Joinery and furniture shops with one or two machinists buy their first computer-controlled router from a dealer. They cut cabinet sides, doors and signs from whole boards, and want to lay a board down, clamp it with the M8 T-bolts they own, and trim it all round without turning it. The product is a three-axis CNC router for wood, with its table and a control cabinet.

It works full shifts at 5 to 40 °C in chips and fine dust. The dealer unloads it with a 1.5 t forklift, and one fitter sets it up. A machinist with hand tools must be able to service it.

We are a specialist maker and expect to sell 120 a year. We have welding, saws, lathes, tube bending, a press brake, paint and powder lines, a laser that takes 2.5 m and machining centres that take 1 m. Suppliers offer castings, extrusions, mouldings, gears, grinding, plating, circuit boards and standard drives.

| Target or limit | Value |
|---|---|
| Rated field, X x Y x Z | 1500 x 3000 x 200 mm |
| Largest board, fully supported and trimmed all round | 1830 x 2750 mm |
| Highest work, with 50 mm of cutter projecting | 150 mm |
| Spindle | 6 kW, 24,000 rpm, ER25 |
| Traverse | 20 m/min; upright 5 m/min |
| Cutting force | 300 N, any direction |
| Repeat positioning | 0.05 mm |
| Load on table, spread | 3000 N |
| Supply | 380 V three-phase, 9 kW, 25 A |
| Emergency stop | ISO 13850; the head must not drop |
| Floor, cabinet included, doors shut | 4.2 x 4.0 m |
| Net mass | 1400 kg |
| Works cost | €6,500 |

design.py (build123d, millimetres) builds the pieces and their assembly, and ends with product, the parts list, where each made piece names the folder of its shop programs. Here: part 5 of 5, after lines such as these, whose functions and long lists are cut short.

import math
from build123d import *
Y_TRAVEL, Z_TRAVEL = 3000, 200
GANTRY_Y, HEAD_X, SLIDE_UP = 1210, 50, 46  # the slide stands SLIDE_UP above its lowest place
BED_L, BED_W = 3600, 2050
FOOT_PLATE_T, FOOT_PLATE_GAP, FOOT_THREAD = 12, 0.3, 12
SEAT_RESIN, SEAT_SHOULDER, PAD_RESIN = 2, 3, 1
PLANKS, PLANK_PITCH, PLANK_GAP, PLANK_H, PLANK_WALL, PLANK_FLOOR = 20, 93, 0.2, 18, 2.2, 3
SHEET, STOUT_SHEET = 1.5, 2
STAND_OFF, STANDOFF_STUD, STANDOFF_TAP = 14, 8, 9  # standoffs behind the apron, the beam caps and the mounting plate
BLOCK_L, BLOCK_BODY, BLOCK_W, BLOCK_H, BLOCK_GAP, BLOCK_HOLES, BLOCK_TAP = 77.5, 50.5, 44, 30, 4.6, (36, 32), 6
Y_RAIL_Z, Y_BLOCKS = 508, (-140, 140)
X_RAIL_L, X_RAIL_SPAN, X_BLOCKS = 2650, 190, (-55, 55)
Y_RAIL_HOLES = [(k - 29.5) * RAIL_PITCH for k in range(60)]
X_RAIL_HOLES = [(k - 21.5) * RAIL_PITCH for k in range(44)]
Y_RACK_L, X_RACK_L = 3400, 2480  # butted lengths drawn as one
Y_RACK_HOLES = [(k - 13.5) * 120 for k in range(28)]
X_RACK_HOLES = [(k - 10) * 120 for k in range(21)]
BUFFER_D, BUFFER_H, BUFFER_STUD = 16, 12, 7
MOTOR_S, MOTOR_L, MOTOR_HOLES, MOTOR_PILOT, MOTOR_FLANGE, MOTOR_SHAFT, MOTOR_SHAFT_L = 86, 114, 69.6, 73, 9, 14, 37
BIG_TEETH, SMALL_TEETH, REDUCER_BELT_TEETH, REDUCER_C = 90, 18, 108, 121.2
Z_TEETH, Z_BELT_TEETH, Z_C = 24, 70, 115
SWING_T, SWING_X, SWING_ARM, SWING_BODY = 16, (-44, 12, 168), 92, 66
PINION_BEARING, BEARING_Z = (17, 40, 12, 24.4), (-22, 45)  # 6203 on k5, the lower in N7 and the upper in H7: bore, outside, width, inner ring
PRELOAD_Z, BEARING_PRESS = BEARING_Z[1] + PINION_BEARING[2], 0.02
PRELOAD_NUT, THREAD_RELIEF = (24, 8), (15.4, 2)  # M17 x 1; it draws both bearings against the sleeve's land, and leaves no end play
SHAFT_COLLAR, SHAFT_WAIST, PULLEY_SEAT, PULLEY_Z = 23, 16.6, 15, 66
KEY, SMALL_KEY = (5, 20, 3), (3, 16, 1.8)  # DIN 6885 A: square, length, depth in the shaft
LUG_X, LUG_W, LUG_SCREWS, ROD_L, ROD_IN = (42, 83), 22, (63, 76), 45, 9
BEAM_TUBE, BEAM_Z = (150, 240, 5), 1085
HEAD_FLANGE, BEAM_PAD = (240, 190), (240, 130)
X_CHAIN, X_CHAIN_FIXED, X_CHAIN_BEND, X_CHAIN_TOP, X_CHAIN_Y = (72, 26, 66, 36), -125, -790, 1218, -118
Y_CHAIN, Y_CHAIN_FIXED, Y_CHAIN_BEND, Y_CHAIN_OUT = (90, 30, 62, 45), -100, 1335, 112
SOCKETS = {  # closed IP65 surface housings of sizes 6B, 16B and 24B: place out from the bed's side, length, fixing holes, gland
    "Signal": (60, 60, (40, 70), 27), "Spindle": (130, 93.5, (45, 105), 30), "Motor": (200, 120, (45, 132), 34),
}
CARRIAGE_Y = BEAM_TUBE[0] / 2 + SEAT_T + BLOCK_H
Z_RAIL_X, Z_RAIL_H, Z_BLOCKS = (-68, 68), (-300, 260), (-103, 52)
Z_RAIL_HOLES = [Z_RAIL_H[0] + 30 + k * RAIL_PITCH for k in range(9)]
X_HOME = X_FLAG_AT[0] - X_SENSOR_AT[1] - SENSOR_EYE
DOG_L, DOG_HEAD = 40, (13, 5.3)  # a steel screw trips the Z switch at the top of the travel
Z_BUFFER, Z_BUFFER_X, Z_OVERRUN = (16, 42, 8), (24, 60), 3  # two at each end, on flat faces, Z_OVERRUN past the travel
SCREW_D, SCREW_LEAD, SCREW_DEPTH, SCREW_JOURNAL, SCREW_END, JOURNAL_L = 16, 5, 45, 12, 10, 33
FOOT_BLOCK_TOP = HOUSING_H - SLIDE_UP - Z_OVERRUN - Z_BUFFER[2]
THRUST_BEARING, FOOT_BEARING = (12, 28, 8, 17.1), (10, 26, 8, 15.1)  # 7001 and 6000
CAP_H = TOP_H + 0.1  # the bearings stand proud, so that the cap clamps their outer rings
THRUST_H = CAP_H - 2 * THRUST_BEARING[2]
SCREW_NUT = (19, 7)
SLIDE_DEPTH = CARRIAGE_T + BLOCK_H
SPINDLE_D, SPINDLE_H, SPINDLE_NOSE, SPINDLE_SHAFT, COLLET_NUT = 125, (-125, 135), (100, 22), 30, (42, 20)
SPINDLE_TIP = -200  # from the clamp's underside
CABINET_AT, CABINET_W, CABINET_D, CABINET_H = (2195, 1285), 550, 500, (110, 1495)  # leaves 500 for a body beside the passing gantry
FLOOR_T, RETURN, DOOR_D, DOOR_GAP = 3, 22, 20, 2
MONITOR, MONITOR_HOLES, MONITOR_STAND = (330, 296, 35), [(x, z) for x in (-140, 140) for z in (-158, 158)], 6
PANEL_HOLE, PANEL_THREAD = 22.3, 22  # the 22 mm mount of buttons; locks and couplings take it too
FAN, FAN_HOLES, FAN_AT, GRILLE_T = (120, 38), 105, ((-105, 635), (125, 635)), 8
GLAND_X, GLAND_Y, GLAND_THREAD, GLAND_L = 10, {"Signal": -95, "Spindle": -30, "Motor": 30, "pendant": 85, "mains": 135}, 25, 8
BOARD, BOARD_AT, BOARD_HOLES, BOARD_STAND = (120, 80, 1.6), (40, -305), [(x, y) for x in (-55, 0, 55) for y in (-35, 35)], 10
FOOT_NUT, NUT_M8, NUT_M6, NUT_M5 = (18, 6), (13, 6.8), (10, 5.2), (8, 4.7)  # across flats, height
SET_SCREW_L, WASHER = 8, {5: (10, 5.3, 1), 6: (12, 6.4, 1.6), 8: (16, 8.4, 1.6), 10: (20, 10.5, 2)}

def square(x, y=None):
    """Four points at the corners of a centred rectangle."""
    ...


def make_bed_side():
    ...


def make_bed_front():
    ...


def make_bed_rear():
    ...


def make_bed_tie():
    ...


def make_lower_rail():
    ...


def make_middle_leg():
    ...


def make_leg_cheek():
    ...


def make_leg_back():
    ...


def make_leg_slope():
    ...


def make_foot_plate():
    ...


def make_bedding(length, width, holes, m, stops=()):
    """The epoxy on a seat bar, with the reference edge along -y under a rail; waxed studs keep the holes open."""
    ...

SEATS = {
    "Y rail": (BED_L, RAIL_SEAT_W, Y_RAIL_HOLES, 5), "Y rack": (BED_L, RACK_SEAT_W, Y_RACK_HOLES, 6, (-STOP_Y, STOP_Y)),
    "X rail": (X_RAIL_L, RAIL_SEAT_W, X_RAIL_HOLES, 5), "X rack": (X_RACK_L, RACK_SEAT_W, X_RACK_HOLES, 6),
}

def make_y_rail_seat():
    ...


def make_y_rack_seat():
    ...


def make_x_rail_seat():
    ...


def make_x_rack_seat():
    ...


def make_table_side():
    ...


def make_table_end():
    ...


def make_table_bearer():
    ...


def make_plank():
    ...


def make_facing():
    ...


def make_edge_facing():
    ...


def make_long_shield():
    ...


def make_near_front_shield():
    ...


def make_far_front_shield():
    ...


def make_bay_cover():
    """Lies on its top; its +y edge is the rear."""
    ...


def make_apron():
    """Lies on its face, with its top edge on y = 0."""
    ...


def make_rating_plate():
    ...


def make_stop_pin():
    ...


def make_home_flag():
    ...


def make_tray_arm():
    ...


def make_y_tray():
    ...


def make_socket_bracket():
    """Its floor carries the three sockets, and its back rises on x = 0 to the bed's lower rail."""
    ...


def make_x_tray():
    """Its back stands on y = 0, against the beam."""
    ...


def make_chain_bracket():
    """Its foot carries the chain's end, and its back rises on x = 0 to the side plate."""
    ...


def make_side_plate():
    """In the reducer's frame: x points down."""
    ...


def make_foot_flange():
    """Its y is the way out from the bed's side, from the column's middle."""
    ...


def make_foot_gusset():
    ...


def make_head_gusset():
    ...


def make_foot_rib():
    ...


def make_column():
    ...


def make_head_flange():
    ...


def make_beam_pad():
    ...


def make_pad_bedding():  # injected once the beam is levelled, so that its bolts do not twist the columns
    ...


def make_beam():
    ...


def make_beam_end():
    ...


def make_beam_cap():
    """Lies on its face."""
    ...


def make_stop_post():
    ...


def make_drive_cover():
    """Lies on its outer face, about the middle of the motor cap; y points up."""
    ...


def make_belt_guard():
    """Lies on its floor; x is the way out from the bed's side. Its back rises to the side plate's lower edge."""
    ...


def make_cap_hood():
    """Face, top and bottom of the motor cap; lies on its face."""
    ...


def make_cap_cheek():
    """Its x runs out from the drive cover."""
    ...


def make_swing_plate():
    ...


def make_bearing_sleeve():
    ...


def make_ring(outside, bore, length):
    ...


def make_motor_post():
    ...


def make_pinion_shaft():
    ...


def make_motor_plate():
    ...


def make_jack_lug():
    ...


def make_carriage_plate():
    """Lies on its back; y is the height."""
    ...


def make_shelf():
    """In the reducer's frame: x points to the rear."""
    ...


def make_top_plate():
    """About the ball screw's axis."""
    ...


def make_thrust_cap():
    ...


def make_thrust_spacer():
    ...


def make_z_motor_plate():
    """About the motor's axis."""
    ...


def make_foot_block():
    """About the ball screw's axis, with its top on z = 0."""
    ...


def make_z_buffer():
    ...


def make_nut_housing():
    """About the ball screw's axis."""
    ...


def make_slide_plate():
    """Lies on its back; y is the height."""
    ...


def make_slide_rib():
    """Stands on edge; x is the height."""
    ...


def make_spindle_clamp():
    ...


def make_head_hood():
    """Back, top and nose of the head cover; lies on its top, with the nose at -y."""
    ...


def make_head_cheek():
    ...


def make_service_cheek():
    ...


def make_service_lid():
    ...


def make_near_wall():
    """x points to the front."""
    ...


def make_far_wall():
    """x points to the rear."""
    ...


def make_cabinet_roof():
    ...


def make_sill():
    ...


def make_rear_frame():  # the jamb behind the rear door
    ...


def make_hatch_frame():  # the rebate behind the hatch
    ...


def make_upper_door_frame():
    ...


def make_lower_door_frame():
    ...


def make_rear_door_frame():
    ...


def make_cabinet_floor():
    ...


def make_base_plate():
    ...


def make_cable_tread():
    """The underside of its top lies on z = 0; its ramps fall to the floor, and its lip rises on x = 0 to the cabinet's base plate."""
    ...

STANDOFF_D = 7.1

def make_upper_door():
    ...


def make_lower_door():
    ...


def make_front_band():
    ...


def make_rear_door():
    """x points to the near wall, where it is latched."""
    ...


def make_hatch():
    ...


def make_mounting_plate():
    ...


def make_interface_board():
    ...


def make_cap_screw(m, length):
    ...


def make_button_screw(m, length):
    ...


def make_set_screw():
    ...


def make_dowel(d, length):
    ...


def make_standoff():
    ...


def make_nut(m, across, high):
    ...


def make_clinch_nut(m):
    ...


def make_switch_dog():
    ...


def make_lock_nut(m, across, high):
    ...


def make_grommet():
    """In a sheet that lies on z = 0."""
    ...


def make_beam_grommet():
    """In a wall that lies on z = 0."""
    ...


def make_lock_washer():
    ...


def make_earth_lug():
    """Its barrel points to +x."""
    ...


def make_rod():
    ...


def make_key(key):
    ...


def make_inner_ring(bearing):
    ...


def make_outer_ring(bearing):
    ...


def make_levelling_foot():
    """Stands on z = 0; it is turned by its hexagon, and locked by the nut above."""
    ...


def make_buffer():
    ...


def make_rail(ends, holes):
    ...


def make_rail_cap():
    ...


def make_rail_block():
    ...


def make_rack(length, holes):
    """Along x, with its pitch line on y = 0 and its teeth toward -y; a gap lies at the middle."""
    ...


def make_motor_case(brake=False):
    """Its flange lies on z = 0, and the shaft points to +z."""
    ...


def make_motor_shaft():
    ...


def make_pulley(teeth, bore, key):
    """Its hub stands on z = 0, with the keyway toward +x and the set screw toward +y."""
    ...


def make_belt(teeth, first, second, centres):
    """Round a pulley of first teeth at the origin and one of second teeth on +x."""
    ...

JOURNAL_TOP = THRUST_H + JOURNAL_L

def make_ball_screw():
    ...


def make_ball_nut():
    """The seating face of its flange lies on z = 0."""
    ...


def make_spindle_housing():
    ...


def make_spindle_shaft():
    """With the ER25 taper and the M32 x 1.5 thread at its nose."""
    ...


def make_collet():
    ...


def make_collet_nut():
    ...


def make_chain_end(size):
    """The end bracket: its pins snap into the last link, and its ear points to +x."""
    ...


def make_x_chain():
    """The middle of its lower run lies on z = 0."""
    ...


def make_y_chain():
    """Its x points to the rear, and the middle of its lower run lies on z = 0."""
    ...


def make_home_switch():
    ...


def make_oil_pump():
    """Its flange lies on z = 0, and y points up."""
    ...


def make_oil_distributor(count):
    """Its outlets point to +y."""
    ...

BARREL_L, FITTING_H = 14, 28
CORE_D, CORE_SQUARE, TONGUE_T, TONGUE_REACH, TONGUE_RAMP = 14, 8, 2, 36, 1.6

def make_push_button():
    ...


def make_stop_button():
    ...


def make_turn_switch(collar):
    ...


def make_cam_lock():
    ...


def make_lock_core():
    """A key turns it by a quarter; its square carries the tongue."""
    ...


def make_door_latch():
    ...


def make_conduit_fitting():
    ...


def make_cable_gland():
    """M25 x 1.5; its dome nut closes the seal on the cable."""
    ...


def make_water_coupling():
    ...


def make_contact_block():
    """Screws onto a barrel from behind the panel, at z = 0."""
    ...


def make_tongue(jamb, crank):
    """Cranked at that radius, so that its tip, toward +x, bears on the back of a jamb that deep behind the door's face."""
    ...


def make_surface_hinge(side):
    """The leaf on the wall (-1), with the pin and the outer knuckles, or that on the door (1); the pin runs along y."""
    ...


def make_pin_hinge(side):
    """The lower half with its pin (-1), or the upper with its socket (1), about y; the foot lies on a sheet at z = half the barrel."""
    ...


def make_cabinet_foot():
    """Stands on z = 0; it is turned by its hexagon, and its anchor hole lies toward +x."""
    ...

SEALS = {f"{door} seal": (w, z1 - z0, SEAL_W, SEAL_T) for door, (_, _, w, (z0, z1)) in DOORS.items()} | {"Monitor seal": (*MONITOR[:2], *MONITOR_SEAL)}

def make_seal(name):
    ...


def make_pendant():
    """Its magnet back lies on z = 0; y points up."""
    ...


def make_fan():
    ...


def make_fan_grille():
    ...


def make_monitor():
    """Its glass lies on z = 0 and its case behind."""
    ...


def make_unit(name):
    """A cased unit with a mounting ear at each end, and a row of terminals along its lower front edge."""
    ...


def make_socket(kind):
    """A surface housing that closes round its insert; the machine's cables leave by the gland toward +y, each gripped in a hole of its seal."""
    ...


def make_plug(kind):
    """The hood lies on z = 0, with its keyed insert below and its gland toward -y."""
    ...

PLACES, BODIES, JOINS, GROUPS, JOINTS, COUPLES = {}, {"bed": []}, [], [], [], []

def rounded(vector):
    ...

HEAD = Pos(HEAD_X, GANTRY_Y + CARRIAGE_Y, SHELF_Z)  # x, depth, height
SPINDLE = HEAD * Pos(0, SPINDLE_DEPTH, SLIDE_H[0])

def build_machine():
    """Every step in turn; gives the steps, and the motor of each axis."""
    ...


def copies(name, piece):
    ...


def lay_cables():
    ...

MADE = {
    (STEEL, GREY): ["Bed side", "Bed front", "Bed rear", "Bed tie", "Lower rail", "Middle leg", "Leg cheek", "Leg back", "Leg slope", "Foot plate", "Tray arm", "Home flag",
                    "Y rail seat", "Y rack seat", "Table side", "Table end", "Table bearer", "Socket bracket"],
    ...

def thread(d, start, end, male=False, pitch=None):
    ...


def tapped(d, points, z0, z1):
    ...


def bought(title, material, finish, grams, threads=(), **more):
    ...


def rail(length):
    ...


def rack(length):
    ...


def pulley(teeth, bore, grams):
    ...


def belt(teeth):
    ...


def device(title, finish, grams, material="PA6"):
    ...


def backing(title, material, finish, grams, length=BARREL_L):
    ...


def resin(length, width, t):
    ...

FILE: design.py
def seal(name):
    w, h, tape, t = SEALS[name]
    return bought(f"self-adhesive soft PU foam tape {tape} x {t}", "foam", "black rubber", round(2 * (w + h) * tape * t * 0.0001))


def connector(kind, half, grams):
    return bought(f"heavy-duty connector {half}, IP65, {INSERTS[kind]}", "aluminium", "grey paint", grams)


INSERTS = {"Signal": "size 6B, 6 poles and earth, 500 V 16 A", "Spindle": "size 16B, 6 poles and earth, 400 V 35 A", "Motor": "size 24B, 24 poles and earth, 500 V 16 A"}
MOTOR = "NEMA stepper motor 34, 86 x 114, keyed shaft 14, 6 N m, 70 V 5 A"
BRAKE_MOTOR = MOTOR + ", with a spring-applied brake of 2 N m, 24 V 7 W"
BALL_SCREW = f"ball screw and nut 16 x 5, thread {THRUST_H - FOOT_BLOCK_TOP:.0f} long, 13.5 kN"
SPINDLE_UNIT = "water-cooled spindle motor 125, 6 kW, 380 V 12 A, 24000 rpm, ER25"
X_CHAIN_UNIT, Y_CHAIN_UNIT = "drag chain 20 x 65, radius 66, with end brackets", "drag chain 24 x 83, radius 62, with end brackets"
MAIN_SWITCH = "main switch 22 with lockable handle, three poles, 400 V 25 A"
CAM_LOCK, DOOR_LATCH = "quarter-turn cam lock 22 with key, detents at both ends", "quarter-turn cabinet lock 22 with swing handle and key, detents at both ends"
SURFACE_HINGE, WELD_HINGE = "cabinet hinge 40 x 50", "weld-on lift-off hinge 10 x 60"
CORE_THREAD = thread(5, (0, 0, -BARREL_L - TONGUE_T - 0.1), (0, 0, -6))
THRUST = "angular contact ball bearing 7001, 12 x 28 x 8, sealed"
BOUGHT = {
    "Y rail": rail(BED_L), "X rail": rail(X_RAIL_L), "Z rail": rail(Z_RAIL_H[1] - Z_RAIL_H[0]),
    "Rail cap": bought("rail hole cap C5", "acetal (POM)", "green plastic", 0.2),
    "Rail block": bought("profile rail carriage 20, standard, 17.8 kN, with oil elbow", "bearing steel", "ground steel", 300, tapped(5, square(*BLOCK_HOLES), BLOCK_H, BLOCK_H - BLOCK_TAP)),
    "Y rack": rack(Y_RACK_L), "X rack": rack(X_RACK_L),
    "Motor case": bought(MOTOR, "laminated steel", "black paint", 3400), "Motor shaft": bought(MOTOR, "stainless steel 303", "ground steel", 100),
    "Brake motor case": bought(BRAKE_MOTOR, "laminated steel", "black paint", 4500), "Brake motor shaft": bought(BRAKE_MOTOR, "stainless steel 303", "ground steel", 100),
    "Pulley 90": pulley(BIG_TEETH, PULLEY_SEAT, 840), "Pulley 18": pulley(SMALL_TEETH, MOTOR_SHAFT, 40),
    "Pulley 24": pulley(Z_TEETH, MOTOR_SHAFT, 65), "Screw pulley": pulley(Z_TEETH, SCREW_END, 70),
    "Reducer belt": belt(REDUCER_BELT_TEETH), "Z belt": belt(Z_BELT_TEETH),
    "Ball screw": bought(BALL_SCREW, "bearing steel", "bright steel", 640, [thread(SCREW_JOURNAL, (0, 0, CAP_H + 6), (0, 0, JOURNAL_TOP), True, 1)]),
    "Ball nut": bought(BALL_SCREW, "bearing steel", "grey steel", 220),
    "Pinion bearing inner ring": {"bought": "BEARING 6203"}, "Pinion bearing outer ring": {"bought": "BEARING 6203"},
    "Foot bearing inner ring": {"bought": "BEARING 6000"}, "Foot bearing outer ring": {"bought": "BEARING 6000"},
    "Thrust bearing inner ring": bought(THRUST, "bearing steel", "ground steel", 7), "Thrust bearing outer ring": bought(THRUST, "bearing steel", "ground steel", 16),
    "Key 5x20": bought("parallel key DIN6885 A 5 x 5 x 20, steel C45", "steel C45", "bright steel", 3.7),
    "Key 3x16": bought("parallel key DIN6885 A 3 x 3 x 16, steel C45", "steel C45", "bright steel", 1.1),
    "Set screw": {"bought": "ISO4026 M5x8"}, "Jack rod": {"bought": f"ROD M6x{ROD_L}"}, "Nut M6": {"bought": "ISO4032 M6"}, "Nut M5": {"bought": "ISO4032 M5"},
    "Earth lug": bought("uninsulated tubular cable lug for M6, 6 mm2", "copper", "tin", 2),
    "Lock washer": bought("spring lock washer M6, DIN 127 B, 6.1 x 11.8 x 1.6", "spring steel", "zinc steel", 1),
    "Foot nut": {"bought": f"ISO4035 M{FOOT_THREAD}"}, "Standoff M4": {"bought": f"STANDOFF M4x{MONITOR_STAND}"}, "Clinch nut M3": {"bought": "CLINCH M3"}, "Clinch nut M4": {"bought": "CLINCH M4"},
    "Switch dog": {"bought": f"ISO4017 M8x{DOG_L}"}, "Nut M8": {"bought": "ISO4032 M8"},
    "Screw nut": bought("bearing lock nut RN12, M12 x 1, with its locking screw", "steel C45", "blackened steel", 13, [thread(SCREW_JOURNAL, (0, 0, 0), (0, 0, SCREW_NUT[1]), pitch=1)]),
    "Preload nut": bought("bearing lock nut RN17, M17 x 1, with its locking screw", "steel C45", "blackened steel", 22, [thread(PINION_BEARING[0], (0, 0, 0), (0, 0, PRELOAD_NUT[1]), pitch=1)]),
    **{f"{kind} resin": resin(*size[:2], SEAT_RESIN) for kind, size in SEATS.items()}, "Pad resin": resin(*BEAM_PAD, PAD_RESIN),
    **{name: seal(name) for name in SEALS},
    "Grommet": bought("oval rubber grommet for a slot 100 x 16 in 2 mm sheet", "rubber", "black rubber", 4),
    "Beam grommet": bought("rubber grommet for a hole of 50 in a 5 mm wall", "rubber", "black rubber", 4),
    "Cable gland": bought("cable gland M25 x 1.5 that grips 10 to 17 mm", "brass", "nickel", 55, [thread(GLAND_THREAD, (0, 0, 0), (0, 0, -GLAND_L), True, 1.5)]),
    "Gland nut": bought("gland nut M25 x 1.5", "brass", "nickel", 9, [thread(GLAND_THREAD, (0, 0, 0), (0, 0, 3.5), pitch=1.5)]),
    "Male standoff M4": bought("hexagon standoff M4 x 14, male and female, 7 across flats", "brass", "nickel", 4.6,
                               [thread(4, (0, 0, 0), (0, 0, -STANDOFF_STUD), True), thread(4, (0, 0, STAND_OFF), (0, 0, STAND_OFF - STANDOFF_TAP))]),
    "Standoff M5": {"bought": f"STANDOFF M5x{STAND_OFF}"},
    "Spacer M5": bought("aluminium round spacer M5 x 14, plain, outside 10", "aluminium", "aluminium", 2.1),
    "Spacer M3": bought("aluminium round spacer M3 x 10, plain, outside 6", "aluminium", "aluminium", 0.5),
    "Levelling foot": bought("machine levelling foot 80, M12 x 54, 12 kN", "steel", "zinc steel", 320, [thread(FOOT_THREAD, (0, 0, 16), (0, 0, 70), True)]),
    "Buffer": bought("rubber stop buffer 16 x 12, stud M6", "rubber", "black rubber", 7, [thread(6, (0, 0, 0), (0, 0, -BUFFER_STUD), True)]),
    "Spindle housing": bought(SPINDLE_UNIT, "stainless steel 304", "stainless steel", 15900),
    "Spindle shaft": bought(SPINDLE_UNIT, "alloy steel", "ground steel", 1600, [thread(32, (0, 0, SPINDLE_TIP + 4), (0, 0, SPINDLE_TIP + 4 + COLLET_NUT[1]), True, 1.5)]),
    "Collet": bought("collet ER25, 6 mm", "spring steel", "ground steel", 65),
    "Collet nut": bought("collet nut ER25, M32 x 1.5", "alloy steel", "blackened steel", 100, [thread(32, (0, 0, SPINDLE_TIP + 4), (0, 0, SPINDLE_TIP + COLLET_NUT[1]), pitch=1.5)]),
    "X chain": bought(X_CHAIN_UNIT, "PA6-GF30", "black plastic", 480, flexible=True), "X chain end": bought(X_CHAIN_UNIT, "PA6-GF30", "black plastic", 13),
    "Y chain": bought(Y_CHAIN_UNIT, "PA6-GF30", "black plastic", 590, flexible=True), "Y chain end": bought(Y_CHAIN_UNIT, "PA6-GF30", "black plastic", 16),
    "Home switch": bought("inductive proximity sensor 18 x 18, 5 mm, NPN, 24 V", "PBT", "#e8c020 plastic", 35),
    "Oil pump": bought("hand-pull oil pump, 0.35 l, three outlets", "aluminium and polycarbonate", "#e6e6e0 plastic", 650),
    "Oil distributor 3": bought("metering oil distributor, three outlets", "brass", "brass", 140), "Oil distributor 5": bought("metering oil distributor, five outlets", "brass", "brass", 210),
    **{f"{kind} socket": connector(kind, "socket in a closed surface housing with cable gland", round(4 * SOCKETS[kind][1])) for kind in SOCKETS},
    **{f"{kind} plug": connector(kind, "plug with hood and cable gland", round(3.5 * SOCKETS[kind][1])) for kind in SOCKETS},
    "Water coupling": device("bulkhead push-in coupling for 8 mm hose, M22", "nickel", 70, "brass"),
    "Conduit fitting": device("conduit fitting 21 with strain relief, M22", "black plastic", 14),
    "Panel nut": backing("panel nut M22 x 1.5", "brass", "nickel", 10, 5),
    "Push button": device("industrial push button 22", "green plastic", 20), "Stop button": device("emergency stop button 22, latching", "red plastic", 45),
    "Key switch": device("key selector switch 22", "chrome", 50), "Main switch": device(MAIN_SWITCH, "red plastic", 45),
    "Contact block": backing("contact block, 2 contacts, 24 V 6 A", "PA6", "black plastic", 30),
    "Main switch body": backing(MAIN_SWITCH, "PA6", "black plastic", 110),
    "Cam lock": device(CAM_LOCK, "chrome", 30, "zinc"), "Cam lock core": bought(CAM_LOCK, "zinc", "chrome", 17, [CORE_THREAD]),
    "Door latch": device(DOOR_LATCH, "black paint", 165, "zinc"), "Door latch core": bought(DOOR_LATCH, "zinc", "chrome", 17, [CORE_THREAD]),
    "Door tongue": bought("cabinet lock tongue 36, cranked for a grip of 21.5", "steel", "zinc steel", 12),
    "Hatch tongue": bought("cabinet lock tongue 36, cranked for a grip of 3", "steel", "zinc steel", 13),
    "Wall leaf": bought(SURFACE_HINGE, "zinc", "white paint", 28), "Door leaf": bought(SURFACE_HINGE, "zinc", "white paint", 18),
    "Hinge pin": bought(WELD_HINGE, "mild steel S235", "white paint", 24), "Hinge socket": bought(WELD_HINGE, "mild steel S235", "white paint", 19),
    "Cabinet foot": bought("bolt-down levelling foot 100, M12 x 90, 12 kN", "steel", "zinc steel", 520, [thread(FOOT_THREAD, (0, 0, 20), (0, 0, CABINET_H[0] - 1), True)]),
    "Fan": bought("fan 120 x 38, 24 V 6 W", "PBT", "black plastic", 300, tapped(4, square(FAN_HOLES), 0, FAN[1])), "Fan grille": bought("fan grille 120 with filter", "ABS", "black plastic", 60),
    "Monitor": bought("open-frame touch monitor 15 inch, 24 V 20 W", "steel and glass", "black plastic", 2600),
    "Hand pendant": bought("hand pendant of the DSP controller, with keys, display, USB port and magnet back, 24 V 3 W", "ABS", "black plastic", 450),
    "Stepper driver": bought("stepper driver with alarm and brake outputs, 80 V 7 A", "aluminium", "black paint", 600), "Contactor": bought("contactor, 400 V 25 A, coil 24 V", "PA6", "grey plastic", 400),
    "Inverter": bought("spindle inverter with heat sink, fan and brake chopper, 380 V 7.5 kW, 400 Hz", "ABS", "black plastic", 4200), "Motor supply": bought("power supply enclosed, with fan, 380 V to 70 V 20 A", "aluminium", "aluminium", 2400),
    "Line filter": bought("line filter, three phases, 400 V 25 A", "steel", "zinc steel", 1000), "Controller": bought("DSP motion controller, four axes, 24 V 5 W", "steel", "black paint", 550),
    "Control supply": bought("power supply enclosed, 380 V to 24 V 5 A", "aluminium", "aluminium", 600), "Terminal block": bought("terminal strip, 22 poles with earth bar, 32 A", "PA6", "grey plastic", 350),
    "Signal strip": bought("terminal strip, 6 poles, 24 V 10 A", "PA6", "grey plastic", 70),
    "Breaker": bought("residual-current circuit breaker with overcurrent trip, type B, four poles, 400 V 25 A, 30 mA", "PA6", "white plastic", 480),
    "Inverter breaker": bought("circuit breaker, three poles, 400 V 20 A", "PA6", "white plastic", 350),
    "Supply breaker": bought("circuit breaker, two poles, 400 V 10 A", "PA6", "white plastic", 230),
    "Fuse block": bought("fuse terminal block with four fuses, 125 V DC 8 A", "PA6", "grey plastic", 130),
    "Safety relay": bought("safety relay, two channels, instant and delayed contacts, 24 V 4 W", "PA6", "#e8c020 plastic", 380),
    "Braking resistor": bought("braking resistor in an aluminium case, 75 ohm 500 W, with thermal switch", "aluminium", "aluminium", 800),
}


def pieces():
    listed = {name: {"folder": name.lower().replace(" ", "_"), "material": material, "finish": finish} for (material, finish), names in MADE.items() for name in names}
    standards = {"Cap screw": "ISO4762", "Button screw": "ISO7380", "Washer": "ISO7089", "Dowel": "ISO2338"}
    for name in PLACES:
        kind, _, size = name.rpartition(" ")
        if kind in standards:
            listed[name] = {"bought": f"{standards[kind]} {size}"}
    listed["Jack lug"]["threads"] = [thread(6, (0, 0, SWING_T / 2), (ROD_IN + 2, 0, SWING_T / 2))]
    listed["Pinion shaft"]["threads"] = [thread(PINION_BEARING[0], (0, 0, PULLEY_Z), (0, 0, PRELOAD_Z), True, 1)]
    return listed | BOUGHT


if __name__ == "__main__":
    order, motors = build_machine()
    assembly = Compound(children=[
        *copies("Bed side", make_bed_side()),  # Bed side
        *copies("Bed tie", make_bed_tie()),  # Bed tie
        *copies("Bed rear", make_bed_rear()),  # Bed rear
        *copies("Bed front", make_bed_front()),  # Bed front
        *copies("Middle leg", make_middle_leg()),  # Middle leg
        *copies("Foot plate", make_foot_plate()),  # Foot plate
        *copies("Leg back", make_leg_back()),  # Leg back
        *copies("Leg cheek", make_leg_cheek()),  # Leg cheek
        *copies("Leg slope", make_leg_slope()),  # Leg slope
        *copies("Lower rail", make_lower_rail()),  # Lower rail
        *copies("Y rail seat", make_y_rail_seat()),  # Y rail seat

        *copies("Y rack seat", make_y_rack_seat()),  # Y rack seat
        *copies("Tray arm", make_tray_arm()),  # Tray arm
        *copies("Socket bracket", make_socket_bracket()),  # Socket bracket
        *copies("Home flag", make_home_flag()),  # Home flag
        *copies("Table side", make_table_side()),  # Table side
        *copies("Table bearer", make_table_bearer()),  # Table bearer
        *copies("Table end", make_table_end()),  # Table end
        *copies("Levelling foot", make_levelling_foot()),  # Levelling foot
        *copies("Foot nut", make_nut(FOOT_THREAD, *FOOT_NUT)),  # Foot nut
        *copies("Y rail resin", make_bedding(*SEATS["Y rail"])),  # Y rail resin
        *copies("Y rack resin", make_bedding(*SEATS["Y rack"])),  # Y rack resin
        *copies("Y rail", make_rail((-BED_L / 2, BED_L / 2), Y_RAIL_HOLES)),  # Y rail
        *copies("Rail cap", make_rail_cap()),  # Rail cap
        *copies("Rail block", make_rail_block()),  # Rail block
        *copies("Y rack", make_rack(Y_RACK_L, Y_RACK_HOLES)),  # Y rack
        *copies("Stop pin", make_stop_pin()),  # Stop pin
        *copies("Buffer", make_buffer()),  # Buffer
        *copies("Long shield", make_long_shield()),  # Long shield
        *copies("Near front shield", make_near_front_shield()),  # Near front shield
        *copies("Far front shield", make_far_front_shield()),  # Far front shield
        *copies("Bay cover", make_bay_cover()),  # Bay cover
        *copies("Rating plate", make_rating_plate()),  # Rating plate
        *copies("Male standoff M4", make_standoff()),  # Male standoff M4
        *copies("Apron", make_apron()),  # Apron
        *copies("Plank", make_plank()),  # Plank
        *copies("Facing", make_facing()),  # Facing
        *copies("Edge facing", make_edge_facing()),  # Edge facing
        *copies("Y tray", make_y_tray()),  # Y tray
        *copies("Earth lug", make_earth_lug()),  # Earth lug
        *copies("Lock washer", make_lock_washer()),  # Lock washer
        *copies("Nut M6", make_nut(6, *NUT_M6)),  # Nut M6
        *copies("Signal socket", make_socket("Signal")),  # Signal socket
        *copies("Spindle socket", make_socket("Spindle")),  # Spindle socket
        *copies("Motor socket", make_socket("Motor")),  # Motor socket
        *copies("Water coupling", make_water_coupling()),  # Water coupling
        *copies("Panel nut", make_nut(PANEL_THREAD, 27, 5)),  # Panel nut
        *copies("Signal plug", make_plug("Signal")),  # Signal plug
        *copies("Spindle plug", make_plug("Spindle")),  # Spindle plug
        *copies("Motor plug", make_plug("Motor")),  # Motor plug
        *copies("Foot flange", make_foot_flange()),  # Foot flange
        *copies("Side plate", make_side_plate()),  # Side plate
        *copies("Foot rib", make_foot_rib()),  # Foot rib
        *copies("Column", make_column()),  # Column
        *copies("Head flange", make_head_flange()),  # Head flange
        *copies("Foot gusset", make_foot_gusset()),  # Foot gusset
        *copies("Head gusset", make_head_gusset()),  # Head gusset
        *copies("Belt guard", make_belt_guard()),  # Belt guard
        *copies("Clinch nut M4", make_clinch_nut(4)),  # Clinch nut M4
        *copies("Grommet", make_grommet()),  # Grommet
        *copies("Pinion shaft", make_pinion_shaft()),  # Pinion shaft
        *copies("Pinion bearing inner ring", make_inner_ring(PINION_BEARING)),  # Pinion bearing inner ring
        *copies("Pinion bearing outer ring", make_outer_ring(PINION_BEARING)),  # Pinion bearing outer ring
        *copies("Preload nut", make_lock_nut(PINION_BEARING[0], *PRELOAD_NUT)),  # Preload nut
        *copies("Swing plate", make_swing_plate()),  # Swing plate
        *copies("Bearing sleeve", make_bearing_sleeve()),  # Bearing sleeve
        *copies("Key 5x20", make_key(KEY)),  # Key 5x20
        *copies("Pulley 90", make_pulley(BIG_TEETH, PULLEY_SEAT, KEY)),  # Pulley 90
        *copies("Set screw", make_set_screw()),  # Set screw
        *copies("Motor post", make_motor_post()),  # Motor post
        *copies("Motor case", make_motor_case()),  # Motor case
        *copies("Motor shaft", make_motor_shaft()),  # Motor shaft
        *copies("Pulley 18", make_pulley(SMALL_TEETH, MOTOR_SHAFT, KEY)),  # Pulley 18
        *copies("Motor plate", make_motor_plate()),  # Motor plate
        *copies("Washer M8", make_ring(*WASHER[8])),  # Washer M8
        *copies("Reducer belt", make_belt(REDUCER_BELT_TEETH, BIG_TEETH, SMALL_TEETH, REDUCER_C)),  # Reducer belt
        *copies("Jack lug", make_jack_lug()),  # Jack lug
        *copies("Jack rod", make_rod()),  # Jack rod
        *copies("Washer M6", make_ring(*WASHER[6])),  # Washer M6
        *copies("Washer M5", make_ring(*WASHER[5])),  # Washer M5
        *copies("Home switch", make_home_switch()),  # Home switch
        *copies("Chain bracket", make_chain_bracket()),  # Chain bracket
        *copies("Beam", make_beam()),  # Beam
        *copies("Beam pad", make_beam_pad()),  # Beam pad
        *copies("Beam grommet", make_beam_grommet()),  # Beam grommet
        *copies("X rail seat", make_x_rail_seat()),  # X rail seat
        *copies("Beam end", make_beam_end()),  # Beam end
        *copies("Stop post", make_stop_post()),  # Stop post
        *copies("X rack seat", make_x_rack_seat()),  # X rack seat
        *copies("Pad resin", make_pad_bedding()),  # Pad resin
        *copies("X rail resin", make_bedding(*SEATS["X rail"])),  # X rail resin
        *copies("X rack resin", make_bedding(*SEATS["X rack"])),  # X rack resin
        *copies("Washer M10", make_ring(*WASHER[10])),  # Washer M10
        *copies("X rail", make_rail((-X_RAIL_L / 2, X_RAIL_L / 2), X_RAIL_HOLES)),  # X rail
        *copies("X rack", make_rack(X_RACK_L, X_RACK_HOLES)),  # X rack
        *copies("Beam cap", make_beam_cap()),  # Beam cap
        *copies("Oil pump", make_oil_pump()),  # Oil pump
        *copies("X tray", make_x_tray()),  # X tray
        *copies("Carriage plate", make_carriage_plate()),  # Carriage plate
        *copies("Shelf", make_shelf()),  # Shelf
        *copies("Z rail", make_rail(Z_RAIL_H, Z_RAIL_HOLES)),  # Z rail
        *copies("Ball screw", make_ball_screw()),  # Ball screw
        *copies("Ball nut", make_ball_nut()),  # Ball nut
        *copies("Nut housing", make_nut_housing()),  # Nut housing
        *copies("Foot bearing inner ring", make_inner_ring(FOOT_BEARING)),  # Foot bearing inner ring
        *copies("Foot bearing outer ring", make_outer_ring(FOOT_BEARING)),  # Foot bearing outer ring
        *copies("Foot block", make_foot_block()),  # Foot block
        *copies("Z buffer", make_z_buffer()),  # Z buffer
        *copies("Top plate", make_top_plate()),  # Top plate
        *copies("Thrust bearing inner ring", make_inner_ring(THRUST_BEARING)),  # Thrust bearing inner ring
        *copies("Thrust bearing outer ring", make_outer_ring(THRUST_BEARING)),  # Thrust bearing outer ring
        *copies("Thrust cap", make_thrust_cap()),  # Thrust cap
        *copies("Thrust spacer", make_thrust_spacer()),  # Thrust spacer
        *copies("Screw nut", make_lock_nut(SCREW_JOURNAL, *SCREW_NUT)),  # Screw nut
        *copies("Key 3x16", make_key(SMALL_KEY)),  # Key 3x16
        *copies("Screw pulley", make_pulley(Z_TEETH, SCREW_END, SMALL_KEY)),  # Screw pulley
        *copies("Brake motor case", make_motor_case(brake=True)),  # Brake motor case
        *copies("Brake motor shaft", make_motor_shaft()),  # Brake motor shaft
        *copies("Pulley 24", make_pulley(Z_TEETH, MOTOR_SHAFT, KEY)),  # Pulley 24
        *copies("Z motor plate", make_z_motor_plate()),  # Z motor plate
        *copies("Z belt", make_belt(Z_BELT_TEETH, Z_TEETH, Z_TEETH, Z_C)),  # Z belt
        *copies("Slide plate", make_slide_plate()),  # Slide plate
        *copies("Slide rib", make_slide_rib()),  # Slide rib
        *copies("Spindle clamp", make_spindle_clamp()),  # Spindle clamp
        *copies("Switch dog", make_switch_dog()),  # Switch dog
        *copies("Nut M8", make_nut(8, *NUT_M8)),  # Nut M8
        *copies("Oil distributor 3", make_oil_distributor(3)),  # Oil distributor 3
        *copies("Oil distributor 5", make_oil_distributor(5)),  # Oil distributor 5
        *copies("Spindle housing", make_spindle_housing()),  # Spindle housing
        *copies("Spindle shaft", make_spindle_shaft()),  # Spindle shaft
        *copies("Collet", make_collet()),  # Collet
        *copies("Collet nut", make_collet_nut()),  # Collet nut
        *copies("Y chain end", make_chain_end(Y_CHAIN)),  # Y chain end
        *copies("Y chain", make_y_chain()),  # Y chain
        *copies("Nut M5", make_nut(5, *NUT_M5)),  # Nut M5
        *copies("Spacer M5", make_ring(10, 5.3, STAND_OFF)),  # Spacer M5
        *copies("X chain end", make_chain_end(X_CHAIN)),  # X chain end
        *copies("X chain", make_x_chain()),  # X chain
        *copies("Head hood", make_head_hood()),  # Head hood
        *copies("Head cheek", make_head_cheek()),  # Head cheek
        *copies("Service cheek", make_service_cheek()),  # Service cheek
        *copies("Service lid", make_service_lid()),  # Service lid
        *copies("Conduit fitting", make_conduit_fitting()),  # Conduit fitting
        *copies("Drive cover", make_drive_cover()),  # Drive cover
        *copies("Cap hood", make_cap_hood()),  # Cap hood
        *copies("Cap cheek", make_cap_cheek()),  # Cap cheek
        *copies("Base plate", make_base_plate()),  # Base plate
        *copies("Cable tread", make_cable_tread()),  # Cable tread
        *copies("Cabinet floor", make_cabinet_floor()),  # Cabinet floor
        *copies("Near wall", make_near_wall()),  # Near wall
        *copies("Far wall", make_far_wall()),  # Far wall
        *copies("Clinch nut M3", make_clinch_nut(3)),  # Clinch nut M3
        *copies("Cabinet roof", make_cabinet_roof()),  # Cabinet roof
        *copies("Front band", make_front_band()),  # Front band
        *copies("Sill", make_sill()),  # Sill
        *copies("Rear frame", make_rear_frame()),  # Rear frame
        *copies("Hatch frame", make_hatch_frame()),  # Hatch frame
        *copies("Rear door", make_rear_door()),  # Rear door
        *copies("Rear door frame", make_rear_door_frame()),  # Rear door frame
        *copies("Hinge pin", make_pin_hinge(-1)),  # Hinge pin
        *copies("Hinge socket", make_pin_hinge(1)),  # Hinge socket
        *copies("Hatch", make_hatch()),  # Hatch
        *copies("Cabinet foot", make_cabinet_foot()),  # Cabinet foot
        *copies("Door latch", make_door_latch()),  # Door latch
        *copies("Door latch core", make_lock_core()),  # Door latch core
        *copies("Door tongue", make_tongue(DOOR_D + SHEET, 10)),  # Door tongue
        *copies("Hatch tongue", make_tongue(2 * SHEET, 16.5)),  # Hatch tongue
        *copies("Cam lock", make_cam_lock()),  # Cam lock
        *copies("Cam lock core", make_lock_core()),  # Cam lock core
        *copies("Cable gland", make_cable_gland()),  # Cable gland
        *copies("Gland nut", make_nut(GLAND_THREAD, 30, 3.5)),  # Gland nut
        *copies("Main switch", make_turn_switch(48)),  # Main switch
        *copies("Main switch body", make_contact_block()),  # Main switch body
        *copies("Fan", make_fan()),  # Fan
        *copies("Fan grille", make_fan_grille()),  # Fan grille
        *copies("Mounting plate", make_mounting_plate()),  # Mounting plate
        *copies("Stepper driver", make_unit("Stepper driver")),  # Stepper driver
        *copies("Contactor", make_unit("Contactor")),  # Contactor
        *copies("Inverter", make_unit("Inverter")),  # Inverter
        *copies("Motor supply", make_unit("Motor supply")),  # Motor supply
        *copies("Line filter", make_unit("Line filter")),  # Line filter
        *copies("Controller", make_unit("Controller")),  # Controller
        *copies("Control supply", make_unit("Control supply")),  # Control supply
        *copies("Terminal block", make_unit("Terminal block")),  # Terminal block
        *copies("Breaker", make_unit("Breaker")),  # Breaker
        *copies("Inverter breaker", make_unit("Inverter breaker")),  # Inverter breaker
        *copies("Supply breaker", make_unit("Supply breaker")),  # Supply breaker
        *copies("Fuse block", make_unit("Fuse block")),  # Fuse block
        *copies("Safety relay", make_unit("Safety relay")),  # Safety relay
        *copies("Braking resistor", make_unit("Braking resistor")),  # Braking resistor
        *copies("Signal strip", make_unit("Signal strip")),  # Signal strip
        *copies("Spacer M3", make_ring(6, 3.2, BOARD_STAND)),  # Spacer M3
        *copies("Interface board", make_interface_board()),  # Interface board
        *copies("Lower door", make_lower_door()),  # Lower door
        *copies("Lower door frame", make_lower_door_frame()),  # Lower door frame
        *copies("Stop button", make_stop_button()),  # Stop button
        *copies("Contact block", make_contact_block()),  # Contact block
        *copies("Key switch", make_turn_switch(29)),  # Key switch
        *copies("Upper door", make_upper_door()),  # Upper door
        *copies("Upper door frame", make_upper_door_frame()),  # Upper door frame
        *copies("Standoff M4", make_ring(STANDOFF_D, 4, MONITOR_STAND)),  # Standoff M4
        *copies("Standoff M5", make_ring(STANDOFF_D, 5, STAND_OFF)),  # Standoff M5
        *copies("Monitor", make_monitor()),  # Monitor
        *copies("Push button", make_push_button()),  # Push button
        *copies("Upper seal", make_seal("Upper seal")),  # Upper seal
        *copies("Lower seal", make_seal("Lower seal")),  # Lower seal
        *copies("Rear seal", make_seal("Rear seal")),  # Rear seal
        *copies("Monitor seal", make_seal("Monitor seal")),  # Monitor seal
        *copies("Hand pendant", make_pendant()),  # Hand pendant
        *copies("Wall leaf", make_surface_hinge(-1)),  # Wall leaf
        *copies("Door leaf", make_surface_hinge(1)),  # Door leaf
        *copies("Dowel 6x20", make_dowel(6, 20)),  # Dowel 6x20
        *copies("Dowel 6x24", make_dowel(6, 24)),  # Dowel 6x24
        *copies("Dowel 8x24", make_dowel(8, 24)),  # Dowel 8x24
        *copies("Button screw M3x6", make_button_screw(3, 6)),  # Button screw M3x6
        *copies("Button screw M3x16", make_button_screw(3, 16)),  # Button screw M3x16
        *copies("Button screw M4x6", make_button_screw(4, 6)),  # Button screw M4x6
        *copies("Button screw M4x8", make_button_screw(4, 8)),  # Button screw M4x8
        *copies("Button screw M4x10", make_button_screw(4, 10)),  # Button screw M4x10
        *copies("Button screw M4x12", make_button_screw(4, 12)),  # Button screw M4x12
        *copies("Button screw M4x20", make_button_screw(4, 20)),  # Button screw M4x20
        *copies("Button screw M5x8", make_button_screw(5, 8)),  # Button screw M5x8
        *copies("Button screw M5x12", make_button_screw(5, 12)),  # Button screw M5x12
        *copies("Button screw M5x25", make_button_screw(5, 25)),  # Button screw M5x25
        *copies("Cap screw M3x20", make_cap_screw(3, 20)),  # Cap screw M3x20
        *copies("Cap screw M4x6", make_cap_screw(4, 6)),  # Cap screw M4x6
        *copies("Cap screw M4x8", make_cap_screw(4, 8)),  # Cap screw M4x8
        *copies("Cap screw M5x8", make_cap_screw(5, 8)),  # Cap screw M5x8
        *copies("Cap screw M5x10", make_cap_screw(5, 10)),  # Cap screw M5x10
        *copies("Cap screw M5x12", make_cap_screw(5, 12)),  # Cap screw M5x12
        *copies("Cap screw M5x16", make_cap_screw(5, 16)),  # Cap screw M5x16
        *copies("Cap screw M5x18", make_cap_screw(5, 18)),  # Cap screw M5x18
        *copies("Cap screw M5x20", make_cap_screw(5, 20)),  # Cap screw M5x20
        *copies("Cap screw M5x25", make_cap_screw(5, 25)),  # Cap screw M5x25
        *copies("Cap screw M5x50", make_cap_screw(5, 50)),  # Cap screw M5x50
        *copies("Cap screw M6x10", make_cap_screw(6, 10)),  # Cap screw M6x10
        *copies("Cap screw M6x12", make_cap_screw(6, 12)),  # Cap screw M6x12
        *copies("Cap screw M6x16", make_cap_screw(6, 16)),  # Cap screw M6x16
        *copies("Cap screw M6x20", make_cap_screw(6, 20)),  # Cap screw M6x20
        *copies("Cap screw M6x25", make_cap_screw(6, 25)),  # Cap screw M6x25
        *copies("Cap screw M6x40", make_cap_screw(6, 40)),  # Cap screw M6x40
        *copies("Cap screw M8x25", make_cap_screw(8, 25)),  # Cap screw M8x25
        *copies("Cap screw M8x35", make_cap_screw(8, 35)),  # Cap screw M8x35
        *copies("Cap screw M8x40", make_cap_screw(8, 40)),  # Cap screw M8x40
        *copies("Cap screw M8x110", make_cap_screw(8, 110)),  # Cap screw M8x110
        *copies("Cap screw M10x25", make_cap_screw(10, 25)),  # Cap screw M10x25
    ])

    spindle_nose = rounded((SPINDLE * Pos(0, 0, SPINDLE_TIP)).position)
    axes = [
        {"name": "Y", "type": "slide", "on": "bed", "moves": "gantry", "at": [0, GANTRY_Y, Y_RAIL_Z], "axis": [0, 1, 0], "range": [-Y_TRAVEL / 2 - GANTRY_Y, Y_TRAVEL / 2 - GANTRY_Y]},
        # The head sweeps the whole table, and as far to the near side as to its home flag.
        {"name": "X", "type": "slide", "on": "gantry", "moves": "carriage", "at": [HEAD_X, GANTRY_Y + CARRIAGE_Y, BEAM_Z], "axis": [1, 0, 0], "range": [-X_HOME - HEAD_X, X_HOME - HEAD_X]},
        # The slide works over Z_TRAVEL below its home switch, and meets its buffers beyond.
        {"name": "Z", "type": "slide", "on": "carriage", "moves": "slide", "at": rounded((HEAD * Pos(0, SLIDE_DEPTH)).position), "axis": [0, 0, 1],
         "range": [-SLIDE_UP - Z_OVERRUN, Z_TRAVEL - SLIDE_UP + Z_OVERRUN]},
    ]
    product = {
        "name": "CNC gantry router 1500 x 3000",
        "yearly": 120,
        "pieces": pieces(),
        "bodies": BODIES,
        "joins": JOINS,
        "joints": axes + JOINTS,
        "couples": COUPLES,
        "slings": [["Y chain-1", "bed", "gantry"], ["X chain-1", "gantry", "carriage"]],
        "drives": [
            {"joint": "Y", "by": motors["near"], "rated": 1130, "peak": 3400, "speed": 333},  # the near and the far motor together
            {"joint": "X", "by": motors["X"], "rated": 560, "peak": 1700, "speed": 333},
            {"joint": "Z", "by": motors["Z"], "rated": 2100, "peak": 6400, "speed": 83, "brake": True},
            {"joint": "spindle", "by": motors["spindle"], "rated": 2.4, "peak": 3.6, "speed": 144000},
        ],
        "tools": [{"on": "Collet nut-1", "at": spindle_nose, "payload_kg": 0.5}],
        # Mains: 380 V 3~ 25 A in 4 mm2, by main switch, residual-current breaker and line filter, to three branch breakers.
        # - 20 A, by a contactor, to the inverter (0-400 Hz, 12 A, 18 A peak) and its braking resistor. The spindle has a screened trunk of
        #   4 x 2.5 mm2, straight from the inverter, and a 35 A connector of its own.
        # - 10 A in 1.5 mm2, by a second contactor, to the motor supply (70 V 20 A), and by four 8 A fuses to the 7 A drivers of the near and far
        #   Y motors, X and Z. Their 16 cores of 5 A and the brake's two take 18 poles of the terminal strip, a trunk of 19 x 1.5 mm2 and the
        #   24-pole connector; the brake's cores go on in the Z motor's cable. The steppers are open-loop.
        # - 10 A in 1.5 mm2 to the control supply (24 V 5 A), for controller, pendant, monitor, two fans, safety relay and interface board.
        # The board reads four home switches (six cores, by the signal strip, trunk and connector), three buttons and the drivers' alarm.
        # The stop button and the key switch open the safety relay, and the fourth button resets it. It drops the motors' contactor and the brake
        # and starts the inverter's 5 s braking ramp at once, and drops the inverter's contactor after 8 s. The board's relay frees the Z brake
        # only while the safety relay is closed and the Z driver reports holding current.
        # The mains earth ends on the cabinet's floor, and goes on by the terminal strip and the trunks. Cooling water comes to the two
        # couplings from the user's pump and tank.
        "cables": lay_cables(),
        "order": order,
        "show": [
            {"move": {"Y": -1500, "X": -500, "Z": 120}, "seconds": 1.5},
            {"move": {"Z": -SLIDE_UP, "spindle": 720}, "seconds": 0.7},
            {"move": {"X": 500, "spindle": 1800}, "seconds": 1},
            {"move": {"Y": -600, "spindle": 2880}, "seconds": 1},
            {"move": {"X": -500, "spindle": 3960}, "seconds": 1},
            {"move": {"X": 0, "Y": -1050, "spindle": 4680}, "seconds": 0.7},
            {"move": {"Z": 120, "spindle": 5040}, "seconds": 0.5},
            {"move": {"Y": 0, "Z": 0}, "seconds": 1.1},
        ],
        "carries": [{"on": [f"Facing-{k}" for k in range(2, PLANKS - 1)], "newtons": 3000}],
        "spec": {"grams": 1300000, "volts": 380, "watts": 9000},
    }
